We sell charging equipment to Australian drivers who park beside a 15 A household socket and have no wall charger. We need a portable Type 2 charging lead, kept in the boot and often left coiled while it charges overnight.

1. Supply: 230 V, 50 Hz, 15 A continuous. The driver can choose a lower current and see the charging state.
2. Wall end: AS/NZS 3112, 15 A. Live and neutral pins 6.35 x 1.6 x 17 mm, earth 9 x 1.6 x 20 mm. It may stand out at most 35 mm from the socket.
3. Car end: IEC 62196-2 Type 2, 63 mm across, for five 6 mm and two 3 mm pins. The inlet's block is 33.5 mm long with bores 29 mm deep. The car locks the connector with a bolt.
4. Earth connects first and the signal contacts last. Trip at 30 mA AC and 6 mA DC leakage. Stop charging if the wall socket overheats.
5. Reach: at least 6 m from wall socket to car.
6. Any housing between the wall plug and the car connector at most 280 x 120 x 60 mm, cable exits included. Whole product at most 2 kg.
7. Outdoors, -10 to 40 °C. Electronics IP65, connector IP54. The wall socket is sheltered. The car-end contacts must stay clean in storage, with nothing to lose.
8. A 100 N pull on either cable or on the handle does no harm. Plugging into the car takes at most 100 N. The handle survives a car wheel, 5,000 N.
9. The rating can be read while the lead lies coiled.
10. 30,000 a year, at a middle-of-the-market price; cost matters, but so does a solid feel.
11. We mould plastics and rubber and assemble electronics. Regular suppliers cover machining, presswork, castings, sheet metal, springs, cable, plating and printing.

# The design

**Where the electronics sit**

The current and the coil come first. Fifteen amperes all night through a coiled lead makes heat that can't easily escape, so I size the copper before anything else. For 6 m of reach I allow 6.65 m of cable in all, and 2.5 mm² cores at 8 mΩ/m lose 2 x 6.65 x 0.008 x 15² = 24 W, or 3.6 W per metre. Cores of 1.5 mm² would lose about 40 W. Cores of 4 mm² would run cooler, but add 3 x 1.5 mm² x 6.65 m x 8.96 g/cm³ = 270 g of copper and take a 1.8 kg product past 2 kg. I choose 2.5 mm² in a 10.5 mm jacket.

The electronics could live in the wall plug. But the power board alone measures 84 x 132 mm, so the plug would become a slab at least that big, hanging on three pins and covering the next socket. A box halfway along the lead would leave half the cable ahead of the leakage trip. So the electronics get a box of their own close to the plug, on 0.75 m of cable, with 5.9 m from there to the car.

Its depth adds up from the back: 3 mm wall, 9 under the power board, 1.6 of board, 28.4 for relays and sensor, 1.6 of display board, 5.4 for display and touch springs, 3 of wall. That is 52 mm. The shell is 224 x 106 mm, and the two cable boots bring the length to 245.5 mm.

**Keeping water out of the box**

Push buttons would need two more moving seals. I use two coil springs behind a gloss film instead; they sense a finger through the front and nothing moves. The film also covers the edge of the display window, which is welded on a ledge below it.

Front and rear shells are flame-retardant polycarbonate, joined by six screws from behind. A tongue enters a groove and leaves 1.6 mm for a 2 mm silicone gasket: 20% squeeze, fixed by the rims meeting and not by screw torque. Soft covers plug the screw wells. There are no vents. The box loses about 7 W through roughly 0.07 m² of skin, which at 10 W/m²K is a rise of 10 K.

Each cable is held between a saddle in the rear shell and a screwed clamp in glass-filled nylon. Their teeth are bored 9.3 mm for the 10.5 mm jacket, a bite of 0.6 mm from above and below. The boots only seal and limit bending. The earth core is cut longer than live and neutral, so it comes taut last.

**The car end**

The inlet fixes the nose. Its block is 33.5 mm long with bores 29 deep, so the contact towers must end at least 4.5 mm behind the rim. I end them at 4.7. The well is 35.5 deep, so the block goes home.

Slotted sockets would be simple, but they rely on the brass for spring force and are open to water. I turn closed sleeves and put a bought crown spring in each. The spring's waist sits 13.5 mm behind the rim for earth, 18.2 for power and 21 for the signals, which gives the order of contact. The brass mouths are stepped too. If the power sockets' mouths were level with the earth's, 6.5 mm behind the rim, chance would decide which pin brushes metal first. After 1 mm of lip, 3.1 of spring and 0.5 of end play the earth pin is sure of its contact, at 6.5 + 4.6 = 11.1 mm, so the power mouths start at 11.2. Each socket floats on an O-ring, with 0.25 mm of end play between nose and retainer, so it can follow its pin.

Only two of the four power sockets are wired. The other two stay in because their bores run right through the nose; without a socket and its O-ring, water would run into the handle. That is two silvered sockets and their springs spent as plugs, but they need no further tooling.

For the handle, two halves split down the middle are the obvious choice. Their seam would cross the band where the nose seals. I keep the head as one closed ring and open only the top of the grip, under a cover bedded in sealant. One core draws forward out of the head, the other upward out of the grip, and a 17 mm port in the neck joins the two spaces.

A 100 N pull is hard on the nose screws when it drags the end of the grip down, 138 mm behind their joint. The four screws stand in rows 25 mm apart, so each upper one sees 100 x 138/25/2 = 276 N. Over 10 mm of full thread that is 276/(π x 2.9 x 10) = 3.0 MPa of shear. Damp glass-filled nylon bears about 50, which leaves room for the tightening too.

The wheel is harder. Three bulkheads cross the grip, and the cover stands on them through six posts. Each contact is a 6.2 mm boss less a 3.3 mm hole, 21.6 mm², so 5,000 N, evenly shared, gives 5,000/(6 x 21.6) = 39 MPa. That is close to what PC-ABS bears, with nothing left over if the wheel misses one bulkhead. Two bulkheads alone would see 5,000/(4 x 21.6) = 58 MPa, so I mould handle and cover in flame-retardant glass-filled nylon like the nose's, which bears about 100 MPa even when damp. One bulkhead alone would see 116 MPa, too much for that as well. The soft grip is a TPU grade that bonds to nylon.

A soft cap covers the nose. One of its ribs seals ahead of the lock windows and two behind them, since the windows would otherwise let water past. A rubber strap ties it to the cable.

**The wall plug**

A cable leaving straight back would use up the 35 mm by itself, so it leaves sideways and the plug stands out 27.6 mm. A screwed, rewirable shell would be repairable but larger and leaky. I mould the faceplate round the pins, weld the cores on, and inject a hard inner and a soft outer body. A brass clip crimped on the jacket is buried in the inner one and takes the pull. A thermistor sits between live and neutral, where a bad socket heats first.

**Making and assembling it**

At 30,000 a year moulds pay for nearly all the plastics. They ask for draft, cored bosses and walls near 3 mm; the nose also needs three slides for its lock windows. Sockets are turned from bar, wall pins blanked from brass strip, and the fascia, label and strap cut with steel-rule dies. Cables, crown springs, O-rings, screws, display and thermistor are bought. Nose, cover and clamps share one 2.9 x 16 screw.

The power board goes into the rear shell and the plug is moulded on its cable. The vehicle cable is threaded through strap collar, tail boot and handle, which slide back while the sockets are crimped. Retainer and nose close round the sockets, the nose is screwed to the handle from inside its well, and clamp, cover and upper grip follow. The gasket and the finished front close the box. A tag with the rating snaps on the cable last.

**Check against the brief**

- Supply: the copper is sized for 15 A, and the display and a light bar show the charging state. Temperature in the coil, and setting a lower current with the touch keys, also in rain, are to be tested.
- Wall end: pin sizes met; 27.6 mm against 35. The tail leaves midway between earth and neutral, so in a socket with its earth downward it stands 60° off vertical. Whether that will do is a question for the buyer, still open; if not, the pins must be turned 60° in the faceplate.
- Car end: the outline and the room for the inlet's block are met. The full Type 2 profile is missed where the three lock windows and a channel under the flat break the well's wall, and floating sockets don't hold an exact position until a pin enters. Which of these openings the standard's drawing shows has still to be worked out, and any other must be closed in the nose. Trial with inlets and their bolts is needed.
- Contact order: met at the springs, by 4.2 mm and 2.3 mm with all end play against it. At the brass mouths the margins are thin: earth is sure by about 11.1 mm and the power mouths start at 11.2; power is sure by about 11.2 + 4.6 = 15.8 mm and the signal mouths start at 16, so the order must be tried with the bought springs. The tolerances of sockets, nose and pins must be added up first; if they exceed the gaps, the power and signal mouths must start deeper. Leakage trips and the overheating stop: to be tested.
- Reach: met, 0.68 m of free cable, 0.25 m of box and 5.7 m of free cable, 6.6 m in all.
- Box: met, 245.5 x 106 x 52 mm. Mass: met on estimate, 1.8 kg.
- Temperature range, IP65 and IP54: to be tested. The nose seal is the weak spot: squeezed about a fifth round the circle, but only a tenth at the middle of the flat. The spigot's flat must be crowned, from 23 mm at its ends to 23.2 at its middle, and the seal with it, to make that a fifth too. The cap and its strap keep the contacts covered.
- 100 N pull, 100 N plugging force and the wheel: to be tested, the wheel over the hollow head too, where no bulkhead stands. Before that, the bulkheads' bosses and the cover's posts must be made 3 mm longer along the grip, so that one pair can bear the wheel: 5,000/(2 x (21.6 + 3 x 6.2)) = 62 MPa. The head needs ribs or a thicker wall: as a free ring it would see 0.318 x 5,000 x 32/(58 x 3²/6) = 585 MPa, and how much nose and neck relieve it has to be worked out.
- Rating on the coiled lead: met, by the tag.
- Price: not costed; parts, moulds and assembly must be priced before release. A damaged wall plug means a new supply cable, and the sealed grip is slow to open. That is the price of solid, tight ends.

The model doesn't have these changes yet: its nose still has the lock windows and the channel open and the spigot's flat at 23 mm, its handle has the small bosses and the plain head, and its cover the small posts.

design.py (build123d, millimetres) builds the pieces and their assembly, and ends with product, the parts list, where each made piece names the folder of its shop programs. Its other words: bodies: what moves as one, the first standing still; joins: how the copies of a body hold; order: each copy with the way it comes from, and how far; show: about six seconds of the product at work; stands: false if it is held, hung or bolted down; set: formed after fitting; in_place: wound, tied or threaded where it sits; yearly: how many are made in a year; spec: the ratings, loads, sizes and flows of such a product; tools: tool points with their payload; harnesses: wires and cables with their ends, holds and runs, cut to length. Part 1 of 2:

FILE: design.py
"""Portable Mode 2 charging cable, 230 V 15 A: wall plug, control box and type 2 connector."""
from functools import cache
from math import copysign, cos, hypot, pi, radians, sin, tan

from build123d import *


CABLE_D, SHEATH_T, PLAY = 10.5, 1, 0.4
GATE_ROOM = 0.6  # for the stub that a gate leaves
BOX_STRIP, PLUG_STRIP, GRIP_STRIP = 93, -24.5, 20  # where the sheaths end
COIL_R, COIL_PITCH, COIL_TURNS = 150, 11, 5
SMALL_PILOT, CASE_PILOT, BOSS_D = 2.3, 2.8, 6.2  # for 2.9 and 3.5 thread-forming screws
CLAMP_X, CLAMP_FOOT, CLAMP_TOP, CLAMP_BORE, CLAMP_TOOTH = 8.5, 2, 8, 9.3, 2.2

# Control box: x across, y toward the supply, z out of the front, 0 at the seam.
# Outlines are the corners (x, y, radius) of their right half.
BOX_END, WALL, RIM = 112, 3, 3.8
OUTLINE = ((33.5, BOX_END, 20), (53, 74, 60), (53, -74, 60), (33.5, -BOX_END, 20))
FLANK_FOOT = ((33, 111, 19), (52, 74, 58), (51.5, -8, 7000), (52, -74, 58), (33, -111, 19))
FLANK_HOLLOW = ((32, 109, 16), (45.5, 82, 30), (36, -8, 480), (42, -91, 22), (32, -109, 14))
CROWN = ((31.5, 108, 14), (43.5, 84, 22), (28, -8, 330), (38.5, -97, 12), (31.5, -107.5, 12))
CREASE_Z, HOLLOW_Z, CROWN_Z = 11.5, 15.5, 20
BACK = ((30, 111.2, 18), (48, 73, 55), (48, -73, 55), (30, -111.2, 18))
CHINE_Z, BACK_Z = -12, -32
CEILING_Z, FLOOR_Z = CROWN_Z - WALL, BACK_Z + WALL
FASCIA_W, FASCIA_L, FASCIA_R, FASCIA_T = 46.6, 199.6, 4, 0.5
WINDOW_Y, WINDOW_W, WINDOW_L, WINDOW_R = 53, 32, 35, 0.6
WINDOW_LAP, WINDOW_FLANGE_T, LCD_GAP = 4, 1, 0.5
WINDOW_Z = CROWN_Z - FASCIA_T - WINDOW_FLANGE_T  # the window's flange lies on a ledge, under the fascia
KEY_YS = (13, -7.5)
BAR_Y, BAR_L, BAR_W = -51, 47.5, 3.6
LCD_W, LCD_L, LCD_T = 36, 42, 2.6
FLEX_W, FLEX_T, FLEX_Z, FLEX_GRIP, FLEX_FOLD_Y, FLEX_MOUTH_Y = 9, 0.3, 0.8, 3, 22.5, 26  # the display's tail and socket
BOARD_T, DISPLAY_BOARD_Z, POWER_BOARD_Z = 1.6, 10, -20
POWER_BOARD_W, POWER_BOARD_L, DISPLAY_BOARD_W, DISPLAY_BOARD_L = 84, 132, 50, 170
DISPLAY_TOP = DISPLAY_BOARD_Z + BOARD_T
SPRING_D, SPRING_WIRE, SPRING_L = 10, 0.5, CEILING_Z - DISPLAY_TOP
GROOVE_W, GROOVE_DEPTH, TONGUE_H, GASKET_W, GASKET_H = 1.8, 2.7, 1.1, 1.2, 2
CABLE_Z, BOOT_H = -11, 11
BOOT_HOLE, BOOT_PEG, BOOT_POCKETS, BOX_CLAMP_Y = 14, 6.8, [(-13.5, 0), (13.5, 0)], 98
BOOT_SEATS = [Rot(0, 0, turn) * Pos(0, BOX_END - 0.25, CABLE_Z) * Rot(-90, 0, 0) for turn in (0, 180)]
CASE_SCREWS = [(side * x, y) for x, y in ((25, 93), (37.5, 0), (25, -93)) for side in (-1, 1)]
POWER_SCREWS = [(x, y) for x in (-34, 34) for y in (-61, 61)] + [(-23.3, 1.5), (37.5, 11)]
DISPLAY_SCREWS = [(x, y) for x in (-20, 20) for y in (-62, 22)] + [(0, 81)]
WELL_D, WELL_SEAT, COVER_D, COVER_H, COVER_BEAD_Z = 8, -3, 9.6, 3.5, 2
LABEL_W, LABEL_L, LABEL_T = 50, 90, 0.2
RIBBON_NETS = "+12V PE LCD_CS MOSI LCD_DC SCK LCD_RST KEY1 KEY2 BAR".split()

# Connector: z toward the car, 0 at the nose's rim, y toward the flat. IEC 62196-2 type 2 female.
NOSE_R, NOSE_FLAT, NOSE_L = 31.5, 24.5, 34
WELL_R, WELL_FLAT, WELL_DEPTH = 25.9, 18.9, 35.5
TOWER_Z = -4.7  # the inlet's block, 33.5 long, goes fully home with the towers in its bores, 29 deep
COLLAR_R, COLLAR_FLAT, COLLAR_Z = 35, 28, -38
POWER_PLACES = {"PE": (0, 0), "L": (16, 0), "N": (-16, 0), "L2": (8, -13.9), "L3": (-8, -13.9)}
SIGNAL_PLACES = {"CP": (-8, 11.2), "PP": (8, 11.2)}  # on the face, flat up: control pilot left, above N; proximity right, above L1
POWER = dict(tip=-11.2, lip=1, pin=6, mouth=6.3, tower=13.8, bore=9.45, sleeve=8.4, land=9, groove=7, cord=1.5, collar=11, barrel=4.4, core=2.6,
             crown=dict(d=7, length=12, strip=0.15, leaves=14))
SIGNAL = dict(tip=-16, lip=1, pin=3, mouth=3.2, tower=9.3, bore=5.55, sleeve=4.7, land=5.2, groove=4, cord=1, collar=7, barrel=2.6, core=1.3,
              crown=dict(d=3.6, length=8, strip=0.1, leaves=8))
EARTH = dict(POWER, tip=-6.5, core=2.9)  # earth makes first, the pilots last; its barrel also takes the coding resistor's lead
SOCKET_FLOOR, SOCKET_SEAL, SOCKET_SEAT, SOCKET_END = -31, -39, -43, -55
CORE_L, SIGHT_D, SIGHT_Z, END_PLAY, LAND_Z = 7, 1, -49, 0.25, -35
RESISTOR_PLACE, RESISTOR_D, RESISTOR_L = (-10.5, 19), 3.2, 9
RETAINER_Z, RETAINER_T = -45, 3
RETAINER_SCREWS = [(0, 16.5), (0, -23.5)]
NOSE_SCREWS = [(x, y) for x in (-18.5, 18.5) for y in (-12.5, 12.5)]
SPIGOT_R, SPIGOT_FLAT, SEAL_T, SEAL_L, SEAL_LIP, POST_Z = 30.2, 23, 2.2, 4.5, 0.8, -68
POST_D, POST_RING, POST_RECESS_D, POST_RECESS = 9.2, dict(groove=3, cord=1.5), 6.3, 1.15
MOUTH_Z = COLLAR_Z - GATE_ROOM  # the handle stops on the nose's posts, clear of the collar
GRIP_Z, GRIP_ANGLE, GRIP_L, TAIL_L = -97, 30, 126, 48
GRIP_CLAMP, GRIP_CLAMP_X, BULKHEADS = 50, 7.7, (33, 68, 102)
TAIL_D, TAIL_START, TAIL_KEY_Z, TAIL_SLOPE = 16, 113.5, -202.5, 0.1
THROAT_Z, PORT_Y, PORT_D = -104, -5.5, 17  # the neck's wall and its hole for the cores
THROAT = ((0, -34.7, 13.8), (40, 25.3, 0), (-40, 25.3, 0))  # the hollow of the neck from the front
TROUGH = ((13.2, -106.5, 3), (13.3, -160, 0), (11, -216, 0))  # the hollow of the grip from above: x, z, radius
COVER_ROOM = ((11.1, -108.3, 2), (10.6, -160, 0), (9.1, -185, 0), (9.6, -186, 0),
              (9.6, TAIL_KEY_Z + 0.9, 0), (4, TAIL_KEY_Z + 0.9, 0), (2.5, TAIL_KEY_Z - 2, 0))  # the cover's
LIP_H, LIP_GAP, COVER_WELL, STUD_Z = 3, 0.15, 6, 11
# Sections of the handle: z, y, tilt, half width, half height, height of the flat.
HANDLE = [(MOUTH_Z, 0, 0, 35, 35, 28), (-50, 0, 0, 34.6, 34.6, 27.6), (-62, 0, 0, 33.9, 33.9, 27.2),
          (-74, 0, 0, 33, 33, 26.7), (-86, 0, 0, 31.6, 31.6, 26.2), (-93, -0.5, 1, 29, 29, 25.5),
          (-98, -2.5, 8, 22, 24.5, 24), (-107, -6, 18, 18.3, 22.3, 24), (-119, -11.5, 26, 16.8, 21, 26),
          (-133, -18.5, 30, 16.5, 20.7, 30), (-147, -26.5, 30, 16.5, 20.5, 30), (-161, -34.5, 30, 16.3, 20, 30),
          (-174, -42.5, 30, 15.9, 18.8, 30), (-186, -50, 30, 15.3, 17.2, 30), (-197, -57, 30, 14.5, 15.3, 30),
          (GRIP_Z - GRIP_L * cos(radians(GRIP_ANGLE)), -GRIP_L * sin(radians(GRIP_ANGLE)), GRIP_ANGLE, 13.5, 13.5, 30)]
# Grip panels seen from the side: (along the grip, above its axis, corner radius).
UPPER_PANEL = ((-10, 32, 0), (9, 3, 4), (55, 6.5, 300), (105, 5, 8), (118, 34, 0))
COVER = (*UPPER_PANEL[:3], (100, 5.15, 0), (108, 0, 0), (130, 0, 0), (130, 34, 0))  # lets the core out
LOWER_PANEL = ((12, -36, 0), (25, -3.5, 7), (60, -1, 200), (103, -3, 11), (105, -36, 0))
GRIP_PROUD, GRIP_SUNK = 0.8, 0.5
GRIP = Pos(0, 0, GRIP_Z) * Rot(-GRIP_ANGLE, 0, 0) * Rot(0, 180, 0)  # z runs down the grip
GRIP_BED = Pos(0, 0, -1) * Rot(GRIP_ANGLE, 0, 0)  # the cable runs aslant under the grip's clamp
GRIP_SADDLE, *GRIP_FRAMES = [GRIP * Pos(0, 0, z) * Rot(-90, 0, 0) * GRIP_BED.inverse() for z in (GRIP_CLAMP, *BULKHEADS)]
COVER_SCREWS = [frame * Pos(x, 0) for frame in GRIP_FRAMES for x in (-CLAMP_X, CLAMP_X)]
GRIP_SIDE = Plane(origin=(0, 0, 0), x_dir=(0, 0, 1), z_dir=(-1, 0, 0))

# Wall plug: z along the pins, 0 at the face, tail toward -y. AS/NZS 3112, 15 A.
PIN_T, POWER_PIN_W, POWER_PIN_L, EARTH_PIN_W, EARTH_PIN_L = 1.6, 6.35, 17, 9, 20
PIN_TIP, PIN_BEVEL = 0.8, 15
PIN_TAIL, PIN_HOLE, PIN_HOLE_Z, PIN_WAIST = -12, 1.5, -4.2, 1
SLEEVE_L, SLEEVE_T, SLEEVED_T = 8.7, 0.4, 1.78  # the thickest pin that the standard allows
SLEEVE_ROOT, SLEEVE_COLLAR = -2.6, 1.4
EARTH_ANGLE = -30
PIN_PLACES = {"L": Rot(0, 0, EARTH_ANGLE + 120) * Pos(7.9, 0) * Rot(0, 0, 90),
              "N": Rot(0, 0, EARTH_ANGLE - 120) * Pos(7.9, 0) * Rot(0, 0, 90),
              "PE": Rot(0, 0, EARTH_ANGLE) * Pos(10.3, 0)}
SENSOR_PLACE, SENSOR_D, SENSOR_L = Rot(0, 0, EARTH_ANGLE + 180) * Pos(9, 0), 4, 6
FACE_D, FACE_T, FACE_RIM = 38, 2.5, 8
PLUG_D, PLUG_DEPTH, PLUG_WIDEST_Z = 39.4, 26, -10.5
INNER_D, INNER_DOME_Z, INNER_DEPTH, INNER_NECK_D, INNER_NECK_Y = 33, -12.5, 24, 15, -35
INNER_KEY = Pos(INNER_D / 2, 4, -15.5) * Rot(0, -90, 0)  # a pocket that keys the outer mould
CLIP_D, CLIP_BORE, CLIP_L, CLIP_Y = 12, 9.8, 5, -31  # as crimped
PLUG_CABLE_Z, PLUG_TAIL_Y, PLUG_TAIL_R = -18, -67.5, 9.6
PLUG_SLOT_Y, PLUG_SLOT_PITCH, PLUG_SLOT_W, PLUG_SLOT_DEPTH = -38.5, 6.5, 1.2, 2.8
# Sections through which the domed head flows into the tail: y, half width, z of the front, z of the back.
PLUG_NECK = ((-4, 19.3, 4.7, -26.4), (-8, 18, 3.7, -26.7), (-12, 15.4, 1.8, -27), (-15.5, 12.5, -1.5, -27.3), (-18.5, 10.8, -6, -27.5),
             (-22, 10.1, -8.2, -27.6), (-27, 9.8, -8.4, -27.6))
# Cores in the plug: where each starts, its way from there, and where it joins the bundle. The earth lies in a bow
PLUG_CORES = {"L": (PIN_PLACES["L"] * Pos(0, 0, PIN_TAIL), (0, -1, -0.9), (0, -14, -2.1)),
              "N": (PIN_PLACES["N"] * Pos(0, 0, PIN_TAIL), (0.5, -1, -0.5), (-1.8, -21, 1.1)),
              "PE": (PIN_PLACES["PE"] * Pos(1.5, 0, PIN_TAIL), (-1, -0.1, -0.6), (1.8, -17, 1.1)),
              "ntc": (SENSOR_PLACE * Pos(0, 0, -FACE_T - SENSOR_L), (0, 0, -1), (-2.3, -16, -1.4))}
CORE_D = 3.9

LOOP_SPAN, LOOP_END_H, LOOP_END_W, LOOP_END_T, LOOP_BOW, LOOP_T, LOOP_D, LOOP_BORE = 26.5, 11.5, 3.6, 3.3, 2.4, 1.7, 14, 10
TETHER_W, TETHER_T, TETHER_Z, TETHER_TAB = 5.5, 1.5, -4.3, 10
# How the strap hangs: the flat before each curve, its radius and angle, and the slant of its axis across the strap.
TETHER_HANG = ((8.5, 3, 51, 0), (6, 14, 130, -21), (6, 161, 67, 40), (27, 43, -53, 12))
CAP_DEPTH, CAP_T, CAP_RIB, CAP_RIBS = 30, 2, 0.8, (2.4, 17, 24)
BUTTON_D, BUTTON_NECK, BUTTON_H, EYE_WEB = 7.5, 4.5, 1.8, 3.1
TETHER_EYES = (LOOP_BORE, BUTTON_NECK + 0.1)  # one stretched over the cable, within the collar; one on the cap's button
TAG_W, TAG_H, TAG_STEM, TAG_RISE, TAG_DROP, TAG_T = 78, 23.5, 12, 17.5, 6, 1.6
HOOK_W, HOOK_T, HOOK_BORE, HOOK_TIP_Z = 4, 1.2, 10.2, -3.2


def peg(d, z0, z1, draft=0.6):
    """A round post or hole, d across at z0, that narrows toward z1."""
    high = abs(z1 - z0)
    return Solid.make_cone(d / 2, d / 2 - high * tan(radians(draft)), high, Plane((0, 0, z0), z_dir=(0, 0, z1 - z0)))


def rounded(corners):
    with BuildSketch() as s:
        with BuildLine():
            Polyline([c[:2] for c in corners], close=True)
        make_face()
        for x, y, r in corners:
            if r:
                fillet(s.vertices().sort_by_distance((x, y, 0))[0], r)
    return s.face()


@cache
def plan(half, z, inset=0):
    """A symmetric outline of the box at height z."""
    corners, moved = [*half[::-1], *[(-x, y, r) for x, y, r in half]], []
    for k, (x, y, r) in enumerate(corners):
        here = Vector(x, y)
        a, b = (here - corners[k - 1][:2]).normalized(), (Vector(corners[k + 1 - len(corners)][:2]) - here).normalized()
        here += Vector(0, 0, inset).cross(a + b) / (1 + a.dot(b))
        moved.append((here.X, here.Y, r - copysign(inset, a.cross(b).Z)))
    return Pos(0, 0, z) * rounded(moved)


def seam_band(width, z0, z1):
    """A band that follows the middle of the shells' rim."""
    with BuildPart() as p:
        extrude(plan(OUTLINE, z0, (RIM - width) / 2), z1 - z0, dir=(0, 0, 1))
        extrude(plan(OUTLINE, z0, (RIM + width) / 2), z1 - z0, dir=(0, 0, 1), mode=Mode.SUBTRACT)
    return p.part


@cache
def front_form(side=0, top=0):
    """The front shell as a solid, less side and top thicknesses."""
    with BuildPart() as p:
        loft([plan(OUTLINE, 0, side), plan(OUTLINE, CREASE_Z - top, side + 0.2)], ruled=True)
        if top:
            fillet(p.faces().sort_by(Axis.Z)[-1].edges(), top / 2)
        loft([plan(FLANK_FOOT, CREASE_Z - top * 1.2, side), plan(FLANK_HOLLOW, HOLLOW_Z - top, side * 0.7),
              plan(CROWN, CROWN_Z - top, side * 0.7)])
    return p.part


@cache
def rear_form(side=0, back=0):
    with BuildPart() as p:
        loft([plan(OUTLINE, 0, side), plan(OUTLINE, CHINE_Z, side + 0.25), plan(BACK, BACK_Z + back, side * 0.95)], ruled=True)
        fillet(p.faces().sort_by(Axis.Z)[0].edges(), 4.5 - back)
    return p.part


def openings(play=0):
    with BuildSketch() as s:
        with Locations((0, WINDOW_Y)):
            RectangleRounded(WINDOW_W + play, WINDOW_L + play, WINDOW_R)
        with Locations((0, BAR_Y)):
            SlotOverall(BAR_L + play, BAR_W + play, rotation=90)
    return s.sketch


def make_front_shell():
    with BuildPart() as p:
        add(front_form())
        with BuildPart(mode=Mode.SUBTRACT) as room:
            add(front_form(RIM, WALL))
            fillet(room.faces().sort_by(Axis.Z)[-1].edges(), WALL / 2)
        add(seam_band(GROOVE_W - 0.5, -TONGUE_H, 0))
        for x, y in CASE_SCREWS:
            with Locations((x, y)):
                add(peg(7, 0, CEILING_Z + 0.5 if y else HOLLOW_Z - 1.8, -0.6))
                add(peg(CASE_PILOT, 0, CEILING_Z if y else HOLLOW_Z - WALL), mode=Mode.SUBTRACT)
        with Locations(*DISPLAY_SCREWS):
            add(peg(5, DISPLAY_TOP, CEILING_Z + 0.5, -1))
            add(peg(1.75, DISPLAY_TOP, CEILING_Z + 0.5), mode=Mode.SUBTRACT)
        with BuildSketch(Plane.XY.offset(CEILING_Z)):  # seats of display and touch springs
            with Locations(*[(0, y) for y in KEY_YS]):
                Circle(SPRING_D / 2 + 1.6)
                Circle(SPRING_D / 2 + 0.3, mode=Mode.SUBTRACT)
            with Locations((0, WINDOW_Y)):
                RectangleRounded(LCD_W + 3.6, LCD_L + 3.6, 1.5)
                Rectangle(LCD_W + PLAY, LCD_L + PLAY, mode=Mode.SUBTRACT)
        extrude(amount=-2)
        with BuildSketch(Plane.XY.offset(CROWN_Z)):
            RectangleRounded(FASCIA_W + PLAY, FASCIA_L + PLAY, FASCIA_R + 0.2)
        extrude(amount=-FASCIA_T, mode=Mode.SUBTRACT)
        extrude(Pos(0, 0, CROWN_Z) * openings(), -WALL, mode=Mode.SUBTRACT)
        with Locations((0, WINDOW_Y, WINDOW_Z)):
            add(sheet(WINDOW_W + WINDOW_LAP + 2 * GATE_ROOM, WINDOW_L + WINDOW_LAP + PLAY, 1.5, WINDOW_FLANGE_T), mode=Mode.SUBTRACT)
    return p.part


def saddle(depth, bed=Pos(), width=2 * CLAMP_X, x=CLAMP_X, bore=CLAMP_BORE):
    """A web with two screw bosses under the cable, which runs along the y of bed."""
    with BuildPart() as p:
        with BuildSketch(Plane.XY.offset(-depth)):
            Rectangle(width, CLAMP_TOOTH)
        extrude(amount=depth + 1.5 * bed.position.Z, taper=0.6)
        with Locations(bed):
            Cylinder(bore / 2, 20, rotation=(90, 0, 0), mode=Mode.SUBTRACT)
        with GridLocations(2 * x, 0, 2, 1):
            add(peg(BOSS_D, CLAMP_FOOT, -depth, -0.6))
            add(peg(SMALL_PILOT, CLAMP_FOOT, -depth), mode=Mode.SUBTRACT)
    return p.part


def make_rear_shell():
    with BuildPart() as p:
        add(rear_form())
        add(rear_form(RIM, WALL), mode=Mode.SUBTRACT)
        add(seam_band(GROOVE_W, -GROOVE_DEPTH, 0), mode=Mode.SUBTRACT)
        with Locations(*CASE_SCREWS):
            add(peg(11.4, 0, FLOOR_Z, -1.2))
            add(peg(WELL_D, BACK_Z, WELL_SEAT), mode=Mode.SUBTRACT)
            add(peg(COVER_D, BACK_Z, BACK_Z + COVER_H, 0.8), mode=Mode.SUBTRACT)
            add(peg(4, WELL_SEAT, 0), mode=Mode.SUBTRACT)
        with Locations(*POWER_SCREWS):
            add(peg(BOSS_D, POWER_BOARD_Z, FLOOR_Z, -1))
            add(peg(SMALL_PILOT, POWER_BOARD_Z, FLOOR_Z - 0.5), mode=Mode.SUBTRACT)
        with GridLocations(0, POWER_BOARD_L - 4, 1, 2):  # rests under the terminals
            add(peg(3, POWER_BOARD_Z, FLOOR_Z, -1))
        with Locations((0, BOX_CLAMP_Y, CABLE_Z), (0, -BOX_CLAMP_Y, CABLE_Z)):
            add(saddle(CABLE_Z - FLOOR_Z))
        with BuildSketch(Plane.XY.offset(FLOOR_Z - 1)):  # ribs from the saddles to the end walls
            with GridLocations(2 * CLAMP_X, BOX_CLAMP_Y + BOX_END - 1, 2, 2):
                Rectangle(2, BOX_END - BOX_CLAMP_Y - 5)
        extrude(amount=14, taper=0.6)
        with Locations(*BOOT_SEATS):
            Cylinder(BOOT_HOLE / 2, 16, mode=Mode.SUBTRACT)
            with Locations(*BOOT_POCKETS):  # pegs that keep the boots from turning
                add(peg(BOOT_PEG, -1, 3, 2))
                add(peg(BOOT_PEG - 3, 3, 0.3, 2), mode=Mode.SUBTRACT)
        with BuildSketch(Plane.XY.offset(BACK_Z)):
            RectangleRounded(LABEL_W + 1, LABEL_L + 1, 3.5)
        extrude(amount=2 * LABEL_T, mode=Mode.SUBTRACT)
    return p.part


def make_gasket():
    with BuildPart() as p:
        add(seam_band(GASKET_W, 0, GASKET_H))
    return p.part


def make_screw_cover():
    with BuildPart() as p:
        add(peg(COVER_D + 0.2, 0, COVER_H, 0.8))
        chamfer(p.edges().sort_by(Axis.Z)[-1], 0.2)
        with Locations((0, 0, COVER_BEAD_Z)):
            Torus(COVER_D / 2 - 0.3, 0.8)
        add(peg(4, COVER_H, 2, 2), mode=Mode.SUBTRACT)
    return p.part


def boot_bore(start, land, end, squeeze):
    """Clear of the cable where this goes in; a cone leads it into a short sealing land."""
    r = CABLE_D / 2
    with BuildPart() as p:
        with BuildSketch(Plane.XZ):
            Polygon((0, start), (r - squeeze, start), (r - squeeze, land), (r + 0.1, land + 2),
                    (r + 0.1 + (end - land) / 100, end), (0, end), align=None)
        revolve()
    return p.part


def make_box_boot():
    with BuildPart() as p:
        with BuildSketch():
            add(rounded([(21.5, -4.5, 3), (21.5, 4.5, 3), (0, 11.5, 14), (-21.5, 4.5, 3), (-21.5, -4.5, 3), (0, -11.5, 14)]))
        extrude(amount=BOOT_H + 1, taper=3)
        with Locations((0, 0, BOOT_H - 90)):
            Cylinder(90, 30, rotation=(90, 0, 0), mode=Mode.INTERSECT)
        fillet(p.faces().sort_by(Axis.Z)[-1].edges(), 1.5)
        with Locations((0, 0, -RIM / 2)):  # neck, and flange behind the wall
            Cylinder(BOOT_HOLE / 2 + 0.15, RIM)
        add(peg(BOOT_HOLE + 2.5, -RIM, -RIM - 3, 25))
        add(boot_bore(-RIM - 3, -1, BOOT_H, 0.1), mode=Mode.SUBTRACT)
        with Locations(*BOOT_POCKETS):
            add(peg(BOOT_PEG + 0.2, 0, 6.5, 2), mode=Mode.SUBTRACT)
    return p.part


def make_cable_clamp(bed=Pos(), x=CLAMP_X, width=7):
    with BuildPart() as p:
        with BuildSketch(Plane.XY.offset(CLAMP_TOP)):
            SlotCenterToCenter(2 * x, width)
        extrude(amount=CLAMP_FOOT - CLAMP_TOP, taper=1)
        with Locations(bed):
            Cylinder(CLAMP_BORE / 2, 20, rotation=(90, 0, 0), mode=Mode.SUBTRACT)
            with GridLocations(0, 10 + CLAMP_TOOTH, 1, 2):
                Cylinder(CABLE_D / 2 - 0.15, 10, rotation=(90, 0, 0), mode=Mode.SUBTRACT)
        with GridLocations(2 * x, 0, 2, 1):
            add(peg(3.3, CLAMP_FOOT, CLAMP_TOP), mode=Mode.SUBTRACT)
    return p.part


def make_grip_clamp():
    return make_cable_clamp(GRIP_BED, GRIP_CLAMP_X, BOSS_D)


def sheet(width, length, radius, thickness):
    with BuildPart() as p:
        with BuildSketch():
            RectangleRounded(width, length, radius)
        extrude(amount=thickness)
    return p.part


def make_fascia():
    with BuildPart() as p:
        add(sheet(FASCIA_W, FASCIA_L, FASCIA_R, FASCIA_T))
        extrude(openings(PLAY), FASCIA_T, mode=Mode.SUBTRACT)
    return p.part


def make_window():
    with BuildPart() as p:
        add(sheet(WINDOW_W + WINDOW_LAP, WINDOW_L + WINDOW_LAP, 1.5, WINDOW_FLANGE_T))
        for z in (CROWN_Z, CEILING_Z + LCD_GAP):
            with BuildSketch():
                RectangleRounded(WINDOW_W - PLAY, WINDOW_L - PLAY, WINDOW_R)
            extrude(amount=z - WINDOW_Z, taper=1)
    return p.part


LABEL = (LABEL_W, LABEL_L, 3, LABEL_T)
PAD = (28, 26, 2, 4)


def make_rating_label():
    return sheet(*LABEL)


def make_display_pad():
    return sheet(*PAD)


def make_light_guide():
    with BuildPart() as p:
        with BuildSketch():
            SlotOverall(BAR_L - PLAY, BAR_W - PLAY, rotation=90)
        extrude(amount=WALL, taper=1)
        with BuildSketch():
            SlotOverall(BAR_L + 5, BAR_W + 5, rotation=90)
        extrude(amount=-2, taper=1)
    return p.part


def make_display():
    """The glass and its flexible tail, which is plugged in before the glass is folded onto its pad."""
    high, low = SPRING_L - LCD_T + FLEX_T / 2, FLEX_Z + FLEX_T / 2
    with BuildPart() as p:
        with Locations((0, WINDOW_Y, SPRING_L - LCD_T / 2)):
            Box(LCD_W, LCD_L, LCD_T)
        with BuildSketch(Plane.YZ):
            with BuildLine():
                Line((WINDOW_Y - LCD_L / 2, high), (FLEX_FOLD_Y, high))
                TangentArc((FLEX_FOLD_Y, high), (FLEX_FOLD_Y, low), tangent=(-1, 0))
                Line((FLEX_FOLD_Y, low), (FLEX_MOUTH_Y + FLEX_GRIP, low))
            trace(line_width=FLEX_T)
        extrude(amount=FLEX_W / 2, both=True)
    return p.part


def make_display_socket():
    with BuildPart() as p:
        Box(13.9, 5.4, 2.55, align=(Align.CENTER, Align.MIN, Align.MIN))
        with Locations((0, FLEX_GRIP / 2, FLEX_Z + FLEX_T / 2)):
            Box(FLEX_W, FLEX_GRIP, FLEX_T, mode=Mode.SUBTRACT)
    return p.part


def tube(outer, bore, length):
    with BuildPart() as p:
        with BuildSketch():
            Circle(outer / 2)
            Circle(bore / 2, mode=Mode.SUBTRACT)
        extrude(amount=length)
    return p.part


def make_touch_spring():
    return tube(SPRING_D, SPRING_D - 2 * SPRING_WIRE, SPRING_L)


def make_display_board():
    with BuildPart() as p:
        add(sheet(DISPLAY_BOARD_W, DISPLAY_BOARD_L, 3, BOARD_T))
        with Locations(*DISPLAY_SCREWS):
            Hole(1.25)
    return p.part


def make_power_board():
    with BuildPart() as p:
        with BuildSketch():
            RectangleRounded(POWER_BOARD_W, POWER_BOARD_L, 3)
            with GridLocations(POWER_BOARD_W, 0, 2, 1):
                SlotCenterToCenter(POWER_BOARD_W - 2 * CASE_SCREWS[3][0], 13.5, mode=Mode.SUBTRACT)
            with Locations(*POWER_SCREWS):
                Circle(1.6, mode=Mode.SUBTRACT)
        extrude(amount=BOARD_T)
    return p.part


def dee(r, flat, z):
    """The type 2 outline: a circle with a flat on top and rounded corners."""
    with BuildSketch(Plane.XY.offset(z)) as s:
        Circle(r)
        split(bisect_by=Plane.XZ.offset(-flat))
        fillet(s.vertices().group_by(Axis.Y)[-1], r - 21)
    return s.sketch


def dee_block(r, flat, z0, z1, draft=0.6):
    with BuildPart() as p:
        extrude(dee(r, flat, z0), z1 - z0, taper=draft)
    return p.part


def lock_window(turn):
    """The way of the car's locking bolt into the nose."""
    with BuildPart() as p:
        with BuildSketch(Plane.YZ.offset(WELL_R + 35)):
            with Locations((0, -8.5)):
                Rectangle(9.2, 10.4)
        extrude(amount=-35.5, taper=1)
    return Rot(0, 0, turn) * p.part


def make_nose():
    with BuildPart() as p:
        add(dee_block(NOSE_R, NOSE_FLAT, -NOSE_L, 0))
        add(dee_block(COLLAR_R, COLLAR_FLAT, COLLAR_Z, -NOSE_L, 2))
        fillet(p.faces().filter_by(Plane.XY).sort_by(Axis.Z)[1].outer_wire().edges(), 1)
        add(dee_block(WELL_R + 0.37, WELL_FLAT + 0.37, 0, -WELL_DEPTH), mode=Mode.SUBTRACT)
        chamfer(p.faces().sort_by(Axis.Z)[-1].edges(), 1.1)
        add(dee_block(SPIGOT_R, SPIGOT_FLAT, COLLAR_Z, RETAINER_Z))
        add(dee_block(SPIGOT_R - 2, SPIGOT_FLAT - 2, RETAINER_Z, COLLAR_Z), mode=Mode.SUBTRACT)
        add([lock_window(turn) for turn in (0, 180, 270)], mode=Mode.SUBTRACT)
        with BuildSketch():  # channel under the flat
            with Locations((0, WELL_FLAT)):
                Rectangle(15, 2.6)
        extrude(amount=-WELL_DEPTH, taper=0.6, mode=Mode.SUBTRACT)
        with Locations(*NOSE_SCREWS):
            add(peg(POST_D, COLLAR_Z, POST_Z))
        with Locations(*RETAINER_SCREWS):
            add(peg(BOSS_D, COLLAR_Z, RETAINER_Z))
            add(peg(SMALL_PILOT, RETAINER_Z, COLLAR_Z + 0.5), mode=Mode.SUBTRACT)
        for kind, places in ((POWER, POWER_PLACES), (SIGNAL, SIGNAL_PLACES)):
            with Locations(*places.values()):
                add(peg(kind["tower"] + 0.3, -WELL_DEPTH, TOWER_Z, 0.65))
                add(peg(kind["bore"] + 3.5, COLLAR_Z, SOCKET_SEAT))
                add(peg(kind["bore"], SOCKET_SEAT, TOWER_Z - 1.5, 0.5), mode=Mode.SUBTRACT)
                add(peg(kind["bore"] + 0.8, SOCKET_SEAT, SOCKET_SEAT + 1.2, 20), mode=Mode.SUBTRACT)  # leads the O-ring in
                add(peg(kind["pin"] + 1, TOWER_Z, TOWER_Z - 1.5, 5), mode=Mode.SUBTRACT)
        with Locations(*NOSE_SCREWS):
            add(peg(6.4, -WELL_DEPTH, POST_Z + WALL), mode=Mode.SUBTRACT)
            add(peg(3.2, POST_Z + WALL, POST_Z), mode=Mode.SUBTRACT)
            add(peg(POST_RECESS_D, POST_Z, POST_Z + POST_RECESS), mode=Mode.SUBTRACT)
    return p.part


def socket(tip, lip, mouth, sleeve, land, groove, cord, collar, barrel, core, crown, **_):
    """A closed sleeve with a recess for its crown spring, seal groove, collar and crimp barrel. It floats on its O-ring."""
    back = RETAINER_Z + END_PLAY
    with BuildPart() as p:
        with BuildSketch(Plane.XZ):
            Polygon((0, SOCKET_END), (barrel / 2, SOCKET_END), (barrel / 2, back), (collar / 2, back),
                    (collar / 2, SOCKET_SEAT), (land / 2, SOCKET_SEAT), (land / 2, LAND_Z), (sleeve / 2, LAND_Z + 2),
                    (sleeve / 2, tip), (0, tip), align=None)
            with Locations((groove / 2, SOCKET_SEAL)):
                Rectangle(2, cord + 0.5, align=(Align.MIN, Align.CENTER), mode=Mode.SUBTRACT)
            with Locations((0, tip - lip)):
                Rectangle(crown["d"] / 2, crown["length"] + END_PLAY, align=(Align.MIN, Align.MAX), mode=Mode.SUBTRACT)
        revolve()
        with Locations((0, 0, tip)):
            CounterSinkHole(mouth / 2, mouth / 2 + 0.45, tip - SOCKET_FLOOR, 90)
        with Locations((0, 0, SOCKET_END)):
            Hole(core / 2, CORE_L)
        with Locations(Pos(barrel / 2, 0, SIGHT_Z) * Rot(0, 90, 0)):  # shows that the strands are home
            Hole(SIGHT_D / 2, barrel / 2)
    return p.part


def make_crown_spring(pin, d, length, strip, leaves):
    """A slotted band whose leaves bow inward, closer than the pin."""
    r, half = d / 2, length / 2
    span, waist = 0.8 * half, 0.93 * pin / 2 + strip
    with BuildPart() as p:
        with BuildSketch(Plane.XZ):
            with BuildLine():
                for inset in (0, strip):
                    ThreePointArc((r - inset, -span), (waist - inset, 0), (r - inset, span))
                for side in (-1, 1):
                    Polyline((r, side * span), (r, side * half), (r - strip, side * half), (r - strip, side * span))
            make_face()
        revolve()
        with PolarLocations(r, leaves):
            Box(2, 0.4, 2 * span, mode=Mode.SUBTRACT)
    return p.part


def crown_seat(net):
    kind = EARTH if net == "PE" else POWER if net in POWER_PLACES else SIGNAL
    return Pos(*(POWER_PLACES | SIGNAL_PLACES)[net], kind["tip"] - kind["lip"] - kind["crown"]["length"] / 2)


def make_earth_socket():
    return socket(**EARTH)


def make_power_socket():
    return socket(**POWER)


def make_signal_socket():
    return socket(**SIGNAL)


def make_retainer():
    """Holds the sockets by their collars and shrouds their barrels; its edge shuts the nose seal in."""
    back, far = RETAINER_Z - RETAINER_T, SOCKET_END - 1
    with BuildPart() as p:
        with BuildSketch(Plane.XY.offset(RETAINER_Z)):
            add(dee(SPIGOT_R + SEAL_LIP, SPIGOT_FLAT + SEAL_LIP, 0))
            for d, places in ((POST_D + PLAY, NOSE_SCREWS), (3.2, RETAINER_SCREWS)):
                with Locations(*places):
                    Circle(d / 2, mode=Mode.SUBTRACT)
        extrude(amount=-RETAINER_T)
        for d, floor, places in ((POWER["barrel"] + 1.4, RETAINER_Z, POWER_PLACES.values()),
                                 (SIGNAL["barrel"] + 1, RETAINER_Z, SIGNAL_PLACES.values()), (RESISTOR_D + 0.2, back, [RESISTOR_PLACE])):
            with Locations(*places):
                add(peg(d + 3, back, far))
                add(peg(d, floor, far, -0.6), mode=Mode.SUBTRACT)
    return p.part


def make_nose_seal():
    with BuildPart() as p:
        extrude(dee(SPIGOT_R + SEAL_T, SPIGOT_FLAT + SEAL_T, COLLAR_Z), -SEAL_L)
        extrude(dee(SPIGOT_R, SPIGOT_FLAT, COLLAR_Z), -SEAL_L, mode=Mode.SUBTRACT)
        fillet(p.edges().filter_by(Plane.XY), 0.6)
    return p.part


@cache
def handle_form(inset=0):
    """The handle as a solid, inset from its skin."""
    rows = [[u + share * (v - u) for u, v in zip(a, b)] for a, b in zip(HANDLE, HANDLE[1:]) for share in (0.25, 0.75)]
    rows, wires = [HANDLE[0], *rows, HANDLE[-1]], []
    for k, (z, y, tilt, wide, high, flat) in enumerate(rows):
        before, after = rows[max(k - 2, 0)], rows[min(k + 2, len(rows) - 1)]
        less = inset * hypot(1, (before[4] - after[4]) / (before[0] - after[0]))
        points = []
        for t in (radians(a) for a in range(-90, 270, 10)):
            oval = hypot(cos(t) / (wide - less), sin(t) / (high - less))
            r = (oval ** 30 + (max(sin(t) + 0.02 * abs(cos(t)), 0) / (flat - less)) ** 30) ** (-1 / 30)
            points.append(Vector(r * cos(t), r * sin(t)))
        wires.append(Pos(0, y, z) * Rot(-tilt, 0, 0) * Wire([Edge.make_spline(points, periodic=True, parameters=list(range(37)))]))
    return Solid.make_loft(wires)


def panel(corners, reach=30):
    """The room of a grip panel, right across the handle; its two ends run on outward by reach."""
    first, last = ((*(Vector(a[:2]) + (Vector(a[:2]) - b[:2]).normalized() * reach),) for a, b in (corners[:2], corners[:-3:-1]))
    with BuildPart() as p:
        extrude(GRIP * (GRIP_SIDE * rounded([first, *corners[1:-1], last])), reach, both=True)
    return p.part


def trough(half=TROUGH, inset=0, draft=0.6):
    """The room from which the core of the grip, or of its cover, draws out."""
    half = [(x - inset, z - inset, r) for x, z, r in half]
    with BuildPart() as p:
        with BuildSketch(Plane.XZ.offset(-30)):
            add(rounded([*half, *[(-x, z, r) for x, z, r in reversed(half)]]))
        extrude(amount=110, taper=draft)
    return p.part


def port():
    return Pos(0, PORT_Y) * peg(PORT_D, GRIP_Z, THROAT_Z - 6)


def head_room():
    """The room from which the head's core draws forward."""
    with BuildPart() as p:
        with BuildSketch(Plane.XY.offset(GRIP_Z)):
            add(rounded(THROAT))
        extrude(amount=THROAT_Z - GRIP_Z, taper=0.6)
        fillet(p.faces().sort_by(Axis.Z)[0].edges(), WALL / 2)
        Box(80, 80, -GRIP_Z, align=(Align.CENTER, Align.CENTER, Align.MAX))
        add(port())
    return p.part


def tail_end(inset=0, reach=20):
    """All behind the handle's end, which is a flat cone."""
    with BuildPart() as p:
        with BuildSketch(Plane.XZ):
            Polygon((0, 0), (reach, -reach * TAIL_SLOPE), (reach, 5), (0, 5), align=None)
        revolve()
    return GRIP * Pos(0, 0, GRIP_L - inset) * p.part


def tail_hole():
    return GRIP * Pos(0, 0, GRIP_L - 12) * Solid.make_cylinder(TAIL_D / 2, 14)


def recessed(corners):
    """The handle as a solid, with the recess for one grip panel."""
    with BuildPart() as p:
        add(handle_form())
        add(tail_end(), mode=Mode.SUBTRACT)
        with BuildPart(mode=Mode.SUBTRACT):
            add(panel(corners))
            add(handle_form(GRIP_SUNK), mode=Mode.SUBTRACT)
    return p.part


def handle_outside():
    return recessed(LOWER_PANEL) - panel(COVER)


@cache
def handle_inside():
    """All within the handle's wall, with the hole for the tail boot."""
    with BuildPart() as p:
        add(handle_form(WALL))
        add(tail_end(WALL), mode=Mode.SUBTRACT)
        add(tail_hole())
        add(tail_end(), mode=Mode.SUBTRACT)
    return p.part


def handle_hollow(room):
    """The inside of the handle within a core's room, round the screw bosses, the clamp's saddle and the bulkheads."""
    with BuildPart() as p:
        add(room)
        with Locations(*NOSE_SCREWS):
            add(peg(POST_D - PLAY, POST_Z, THROAT_Z - 1, -0.55), mode=Mode.SUBTRACT)
            add(peg(SMALL_PILOT + 0.1, POST_Z, POST_Z - 26, 0.55))
        add(GRIP_SADDLE * saddle(25, GRIP_BED, 30, GRIP_CLAMP_X), mode=Mode.SUBTRACT)
        with Locations(*GRIP_FRAMES):
            add(saddle(25, GRIP_BED, 30, bore=CABLE_D + 0.5), mode=Mode.SUBTRACT)
        add(handle_inside(), mode=Mode.INTERSECT)
    return p.part


def make_handle():
    with BuildPart() as p:
        add(handle_outside())
        add(handle_hollow(head_room() + trough()), mode=Mode.SUBTRACT)
    return p.part


def skin(corners):
    with BuildPart() as p:
        add(panel(corners))
        add(handle_form(-GRIP_PROUD), mode=Mode.INTERSECT)
        add(handle_form(GRIP_SUNK), mode=Mode.SUBTRACT)
    return p.part


def grip_studs():
    """Hollow studs that plug the wells of the cover's screws"""
    with BuildPart() as p:
        with Locations(*COVER_SCREWS):
            add(peg(COVER_WELL + 0.16, STUD_Z + 1, 30, -0.6))
            add(peg(COVER_WELL + 0.16, STUD_Z + 1, STUD_Z, 15))
            add(peg(COVER_WELL - 2, STUD_Z, 30), mode=Mode.SUBTRACT)
        add(handle_form(), mode=Mode.INTERSECT)
    return p.part


def make_upper_grip():
    with BuildPart() as p:
        add([skin(UPPER_PANEL), grip_studs()])
    return p.part


def make_lower_grip():
    return skin(LOWER_PANEL)


def cover_arch():
    """A web over the cable, on two posts that stand on a bulkhead: together they bear a car's wheel."""
    with BuildPart() as p:
        with BuildSketch(Plane.XY.offset(CLAMP_FOOT)):
            Rectangle(2 * CLAMP_X, CLAMP_TOOTH - PLAY)
        extrude(amount=28, taper=-0.6)
        with Locations(GRIP_BED):
            Cylinder(CABLE_D / 2 + 0.25, 20, rotation=(90, 0, 0), mode=Mode.SUBTRACT)
        for d, z in ((BOSS_D, CLAMP_FOOT), (COVER_WELL + 3, CLAMP_TOP - 2.5)):
            with BuildSketch(Plane.XY.offset(z)):
                with GridLocations(2 * CLAMP_X + 6, 0, 2, 1):
                    SlotCenterToCenter(6, d)
            extrude(amount=30 - z, taper=-0.6)
    return p.part


def cover_wells():
    with BuildPart() as p:
        with Locations(*COVER_SCREWS):
            add([peg(COVER_WELL, CLAMP_TOP, 30, -0.6), peg(3.3, CLAMP_TOP, CLAMP_FOOT)])
    return p.part


def make_grip_cover():
    """Screwed down on the bulkheads; its lip laps inside the handle's wall, bedded in sealant."""
    arches = [frame * cover_arch() for frame in GRIP_FRAMES]
    with BuildPart() as p:
        add(Pos(0, -LIP_H) * panel(COVER))
        split(bisect_by=Plane.XY.offset(GRIP_FRAMES[-1].position.Z + 1.5))
        with Locations(*COVER_SCREWS):
            add(peg(BOSS_D + LIP_GAP, CLAMP_FOOT, -LIP_H), mode=Mode.SUBTRACT)
        add(arches)
        add(trough(inset=LIP_GAP), mode=Mode.INTERSECT)
        add(panel(COVER))
        add(recessed(UPPER_PANEL), mode=Mode.INTERSECT)
        with BuildPart(mode=Mode.SUBTRACT):
            add(trough(COVER_ROOM, draft=-0.6))
            add(arches, mode=Mode.SUBTRACT)
            add(handle_form(WALL), mode=Mode.INTERSECT)
        add([port(), tail_hole(), cover_wells()], mode=Mode.SUBTRACT)
    return p.part


def make_tail_boot():
    neck, flange, lip, end = TAIL_D / 2 + 0.3, TAIL_D / 2 + 2.1, GRIP_L - WALL, GRIP_L + TAIL_L
    with BuildPart() as p:
        with BuildSketch(Plane.XZ):  # a flange, which the cover's slanted end wall keys
            Polygon((0, TAIL_START), (flange, TAIL_START), (flange, lip - flange * TAIL_SLOPE), (0, lip), align=None)
        revolve()
        split(bisect_by=Plane(GRIP.inverse() * Pos(0, 0, TAIL_KEY_Z + 0.1)))
        with BuildSketch(Plane.XZ) as s:
            Polygon((0, TAIL_START), (neck, TAIL_START), *[(r, GRIP_L - r * TAIL_SLOPE) for r in (neck, 11.3)], (10.8, end), (0, end), align=None)
            fillet(s.vertices().group_by(Axis.Y)[-1].sort_by(Axis.X)[-1], 3)
        revolve()
        add(boot_bore(TAIL_START, lip + 1, end, 0.15), mode=Mode.SUBTRACT)
        with BuildSketch(GRIP_SIDE):
            with Locations((GRIP_L + 14, -11.7), (GRIP_L + 28, -11.7)):
                SlotOverall(10, 2, rotation=90)
        extrude(amount=12, both=True, mode=Mode.SUBTRACT)
    return p.part


def make_dust_cap():
    """A cup over the nose, with a button for the strap; two of its ribs seal behind the lock windows, one before them."""
    with BuildPart() as p:
        add(dee_block(NOSE_R + CAP_T, NOSE_FLAT + CAP_T, -CAP_T, CAP_DEPTH, -0.6))
        fillet(p.faces().sort_by(Axis.Z)[0].edges(), 1.5)
        with BuildPart(mode=Mode.SUBTRACT):
            ribs = [(z + dz, out) for z in CAP_RIBS for dz, out in ((-1.2, 0), (-0.3, -CAP_RIB), (0.3, -CAP_RIB), (1.8, 0))]
            rows = [(z, out + z * tan(radians(0.6))) for z, out in ((0, 0), *ribs, (CAP_DEPTH, 0))]
            loft([dee(NOSE_R + out, NOSE_FLAT + out, z) for z, out in rows], ruled=True)
        under = -CAP_T - TETHER_T - PLAY / 2
        add([peg(BUTTON_NECK, -CAP_T, under), peg(BUTTON_D, under, under - BUTTON_H, 30)])
    return p.part


def pin_outline(width, length, waist):
    """Corners (x, z, radius) of a wall pin; the waist takes the insulating sleeve."""
    half = [(width / 2, PIN_TAIL, 0.8)]
    if waist:
        half += [(width / 2, SLEEVE_ROOT, 0), (width / 2 - waist, SLEEVE_ROOT, 0), (width / 2 - waist, SLEEVE_L, 0), (width / 2, SLEEVE_L, 0)]
    half += [(width / 2, length, 1.6)]
    return half + [(-x, z, r) for x, z, r in reversed(half)]


POWER_PIN = pin_outline(POWER_PIN_W, POWER_PIN_L, SLEEVE_T)
EARTH_PIN = pin_outline(EARTH_PIN_W, EARTH_PIN_L, 0)


def wall_pin(corners, length):
    with BuildPart() as p:
        with BuildSketch(Plane.XZ):
            add(rounded(corners))
            with Locations((0, PIN_HOLE_Z)):
                Circle(PIN_HOLE / 2, mode=Mode.SUBTRACT)
        extrude(amount=PIN_T / 2, both=True)
        for side in (-1, 1):
            split(bisect_by=Plane((0, side * PIN_TIP / 2, length), z_dir=(0, -side, -tan(radians(PIN_BEVEL)))))
    return p.part


def make_power_pin():
    with BuildPart() as p:
        add(wall_pin(POWER_PIN, POWER_PIN_L))
        with BuildSketch(Plane.XY.offset(SLEEVE_ROOT)):
            with GridLocations(0, PIN_T, 1, 2):
                Rectangle(POWER_PIN_W, PIN_T - PIN_WAIST)
        extrude(amount=SLEEVE_L - SLEEVE_ROOT, mode=Mode.SUBTRACT)
    return p.part


def make_earth_pin():
    return wall_pin(EARTH_PIN, EARTH_PIN_L)


def make_pin_sleeve():
    """Moulded into the pin's waist, and flush with it at its nose; its collar is buried in the faceplate."""
    with BuildPart() as p:
        with BuildSketch(Plane.XY.offset(SLEEVE_ROOT)):
            Rectangle(POWER_PIN_W + SLEEVE_COLLAR, PIN_T + SLEEVE_COLLAR)
        extrude(amount=SLEEVE_COLLAR)
        for z, thickness in ((SLEEVE_ROOT, SLEEVED_T), (SLEEVE_L - 0.3, SLEEVED_T), (SLEEVE_L, PIN_T)):
            with BuildSketch(Plane.XY.offset(z)):
                Rectangle(POWER_PIN_W, thickness)
        loft(ruled=True)
        add(make_power_pin(), mode=Mode.SUBTRACT)
    return p.part


def placed_pins():
    sleeved = make_power_pin() + make_pin_sleeve()
    return [PIN_PLACES["L"] * sleeved, PIN_PLACES["N"] * sleeved, PIN_PLACES["PE"] * make_earth_pin()]

def make_faceplate():
    with BuildPart() as p:
        add(peg(FACE_D, -FACE_RIM, 0, 1))
        fillet(p.edges().sort_by(Axis.Z)[-1], 0.5)
        add(peg(INNER_D, -FACE_RIM, -FACE_T, 1), mode=Mode.SUBTRACT)
        with BuildSketch(Plane.XY.offset(-FACE_T)):  # pin bosses and sensor pocket
            with Locations(PIN_PLACES["L"], PIN_PLACES["N"]):
                RectangleRounded(POWER_PIN_W + 4, PIN_T + 4, 1)
            with Locations(PIN_PLACES["PE"]):
                RectangleRounded(EARTH_PIN_W + 5, PIN_T + 4, 1)
            with Locations(SENSOR_PLACE):
                Circle(SENSOR_D / 2 + 2)
                Circle((SENSOR_D + PLAY) / 2, mode=Mode.SUBTRACT)
        extrude(amount=-2.8, taper=0.6)
        with Locations(PIN_PLACES["L"] * Pos(-4.7, 1), PIN_PLACES["N"] * Pos(4.7, 1)):  # recesses beside the power pins
            Box(2.4, 3, 1, mode=Mode.SUBTRACT)
        add(placed_pins(), mode=Mode.SUBTRACT)
    return p.part


PLUG_TAIL = Pos(0, 0, PLUG_CABLE_Z) * Rot(-90, 0, 0)  # z runs up the tail


def core_route(net):
    start, heading, (x, y, z) = PLUG_CORES[net]
    bundled = Edge.make_line((x, y, PLUG_CABLE_Z + z), (x, PLUG_STRIP - 1, PLUG_CABLE_Z + z))
    return Wire([*lay(start.position, heading, [], bundled @ 0, bundled % 0), bundled])


def make_cable_clip():
    return tube(CLIP_D, CLIP_BORE, CLIP_L)


def wired_plug():
    """Faceplate, pins, glued thermistor, clip and the cable's end, as they lie in the tools."""
    with BuildPart() as p:
        add([make_faceplate(), *placed_pins(), SENSOR_PLACE * peg(SENSOR_D + 1.5 * PLAY, -FACE_T, -FACE_T - SENSOR_L)])
        for d, y, length in ((CLIP_D, CLIP_Y, CLIP_L), (CABLE_D, PLUG_STRIP, -75)):
            with BuildSketch(Plane(PLUG_TAIL).offset(y)):
                Circle(d / 2)
            extrude(amount=length)
    return p.part


def plug_cores():
    with BuildPart() as p:
        add(PLUG_TAIL * peg(CABLE_D - 2 * SHEATH_T, PLUG_STRIP - 0.5, -9, -0.6))  # where they lie bundled
        for route in map(core_route, PLUG_CORES):
            weld = Edge.make_line(route @ 0 - (route % 0) * 1.5, route @ 0)
            with BuildSketch(Plane(weld @ 0, z_dir=weld % 0)):
                Circle(CORE_D / 2)
            sweep(path=Wire([weld, *route.edges()]))
    return p.part


def inner_form():
    with BuildPart() as p:
        with BuildSketch(Plane.XZ):
            with Locations((0, INNER_DOME_Z)):
                Ellipse(INNER_D / 2, INNER_DEPTH + INNER_DOME_Z)
                Rectangle(INNER_D, INNER_DEPTH, align=(Align.MIN, Align.MAX), mode=Mode.INTERSECT)
                Rectangle(INNER_D / 2, -FACE_RIM - INNER_DOME_Z, align=(Align.MIN, Align.MIN))
        revolve()
        add([peg(INNER_D, -FACE_RIM, -FACE_T, 1), PLUG_TAIL * peg(INNER_NECK_D, INNER_NECK_Y, -6, 2.5)])
        add(INNER_KEY * peg(6, 0, 12, 2), mode=Mode.SUBTRACT)
    return p.part


def make_inner_mould():
    """A solid first shot of hard TPU round the welded cores and the clip; it bonds to the sheath and seals the pins."""
    with BuildPart() as p:
        add(inner_form())
        add(wired_plug(), mode=Mode.SUBTRACT)
        add(plug_cores(), mode=Mode.SUBTRACT)
    return p.part


def outer_form():
    """One skin from the top of the domed head to the end of the tail, which staggered slots make supple."""
    r, deep = PLUG_D / 2, PLUG_DEPTH + PLUG_WIDEST_Z
    head = [(r * cos(t), r * sin(t), PLUG_WIDEST_Z + deep * sin(t), PLUG_WIDEST_Z - deep * sin(t)) for t in map(radians, range(6, 91, 14))]
    tail = [(PLUG_TAIL_Y + rise, PLUG_TAIL_R, PLUG_CABLE_Z + PLUG_TAIL_R, PLUG_CABLE_Z - PLUG_TAIL_R) for rise in range(35, -1, -5)]
    with BuildPart() as p:
        for y, wide, front, back in (*head, *PLUG_NECK, *tail):
            with BuildSketch(Plane((0, y, (front + back) / 2), x_dir=(1, 0, 0), z_dir=(0, 1, 0))):
                Ellipse(wide, (front - back) / 2 - 0.01)
        loft()
        split(bisect_by=Plane.XY.offset(-FACE_RIM), keep=Keep.BOTTOM)
        for k in range(9):
            with Locations(PLUG_TAIL * Pos(0, 0, PLUG_SLOT_Y - k * PLUG_SLOT_PITCH / 2)), PolarLocations(PLUG_TAIL_R, 2, 90 * k):
                Box(2 * PLUG_SLOT_DEPTH, 2 * PLUG_TAIL_R, PLUG_SLOT_W, mode=Mode.SUBTRACT)
    return p.part


def make_outer_mould():
    with BuildPart() as p:
        add(outer_form())
        add(wired_plug() + inner_form(), mode=Mode.SUBTRACT)
    return p.part


def make_rating_tag():
    """A plate on a flat stem, which lies against the cable; a narrow hook behind the stem snaps over it."""
    with BuildPart() as p:
        Cylinder(HOOK_BORE / 2 + HOOK_T, HOOK_W, rotation=(0, 90, 0))
        Cylinder(HOOK_BORE / 2, HOOK_W, rotation=(0, 90, 0), mode=Mode.SUBTRACT)
        split(bisect_by=Plane.XY.offset(HOOK_TIP_Z))
        with BuildSketch(Plane.XZ.offset(CABLE_D / 2)):
            with Locations((0, -TAG_DROP)):
                RectangleRounded(TAG_STEM, TAG_DROP + TAG_RISE + TAG_H / 2, 1, align=(Align.CENTER, Align.MIN))
            with Locations((0, TAG_RISE + TAG_H / 2)):
                RectangleRounded(TAG_W, TAG_H, 3)
        extrude(amount=TAG_T, taper=3)
    return p.part


def make_screw(d, length):
    with BuildPart() as p:
        with BuildSketch(Plane.XZ):
            Polygon((0, -length), (0.1 * d, -length), (d / 2, 0.8 * d - length), (d / 2, 0), (0.95 * d, 0),
                    (0.95 * d, 0.48 * d), (0.62 * d, 0.83 * d), (0, 0.83 * d), align=None)
        revolve()
    return p.part


def make_o_ring(kind):
    with BuildPart() as p:
        Torus((kind["groove"] + kind["cord"]) / 2, kind["cord"] / 2)
    return p.part


def make_coding_resistor():
    with BuildPart() as p:
        Cylinder(RESISTOR_D / 2, RESISTOR_L, align=(Align.CENTER, Align.CENTER, Align.MAX))
    return p.part


def make_thermistor():
    with BuildPart() as p:
        Cylinder(SENSOR_D / 2, SENSOR_L, align=(Align.CENTER, Align.CENTER, Align.MAX))
    return p.part


def coil(angle):
    """The place on the coiled vehicle cable at an angle from the back of its lowest turn; x runs along the cable."""
    return Rot(0, 0, 180 + angle) * Pos(0, -COIL_R, CABLE_D / 2 + COIL_PITCH * angle / 360)


def at(place, x=0, y=0, z=0):
    return tuple((place * Pos(x, y, z)).position)


def way(place, x=0, y=0, z=0):
    return tuple(round(v, 9) for v in (place * Pos(x, y, z)).position - place.position)


def tether_stations():
    """Places along the strap's middle, from its eye on the cable to its eye on the cap: a list for each flat and each curve."""
    place, stretches = Pos(), []
    for flat, radius, angle, slant in TETHER_HANG:
        start, rise, drift = place * Pos(flat, 0), copysign(radius, angle), radius * radians(abs(angle)) * tan(radians(slant))
        curve = [start * Rot(0, 0, slant) * Pos(0, -drift * k / 12, rise) * Rot(0, -angle * k / 12, 0) * Pos(0, 0, -rise) * Rot(0, 0, -slant)
                 for k in range(13)]
        place, stretches = curve[-1], [*stretches, [place, start], curve]
    return [*stretches, [place, place * Pos(TETHER_TAB, 0)]]


BOX = Location((43, -6, 161.5), (75.5, -22, -14.7))
CONNECTOR = Location((-36.5, 27, 282), (88, 44, -1.5))
PLUG = Location((216.5, 110, 268), (78, 14, 0))
TAG = coil(360 * COIL_TURNS - 209)
TAIL = CONNECTOR * GRIP
DROOP_R = 40  # the cable curves down as it leaves the tail boot
DROOP = [TAIL * Rot(0, 0, -81) * Pos(DROOP_R, 0, GRIP_L + TAIL_L) * Rot(0, angle, 0) * Pos(-DROOP_R, 0) for angle in (0, 15, 28)]
# The collar's bands and the strap's eye are centred on that curve; x runs through the collar's open sides.
LOOP, TETHER = (DROOP[1] * Pos(x, 0, z) * Rot(0, 0, -140) for x, z in ((0.7, 0), (0.2, TETHER_Z)))
TETHER_END = tether_stations()[-1][-1]
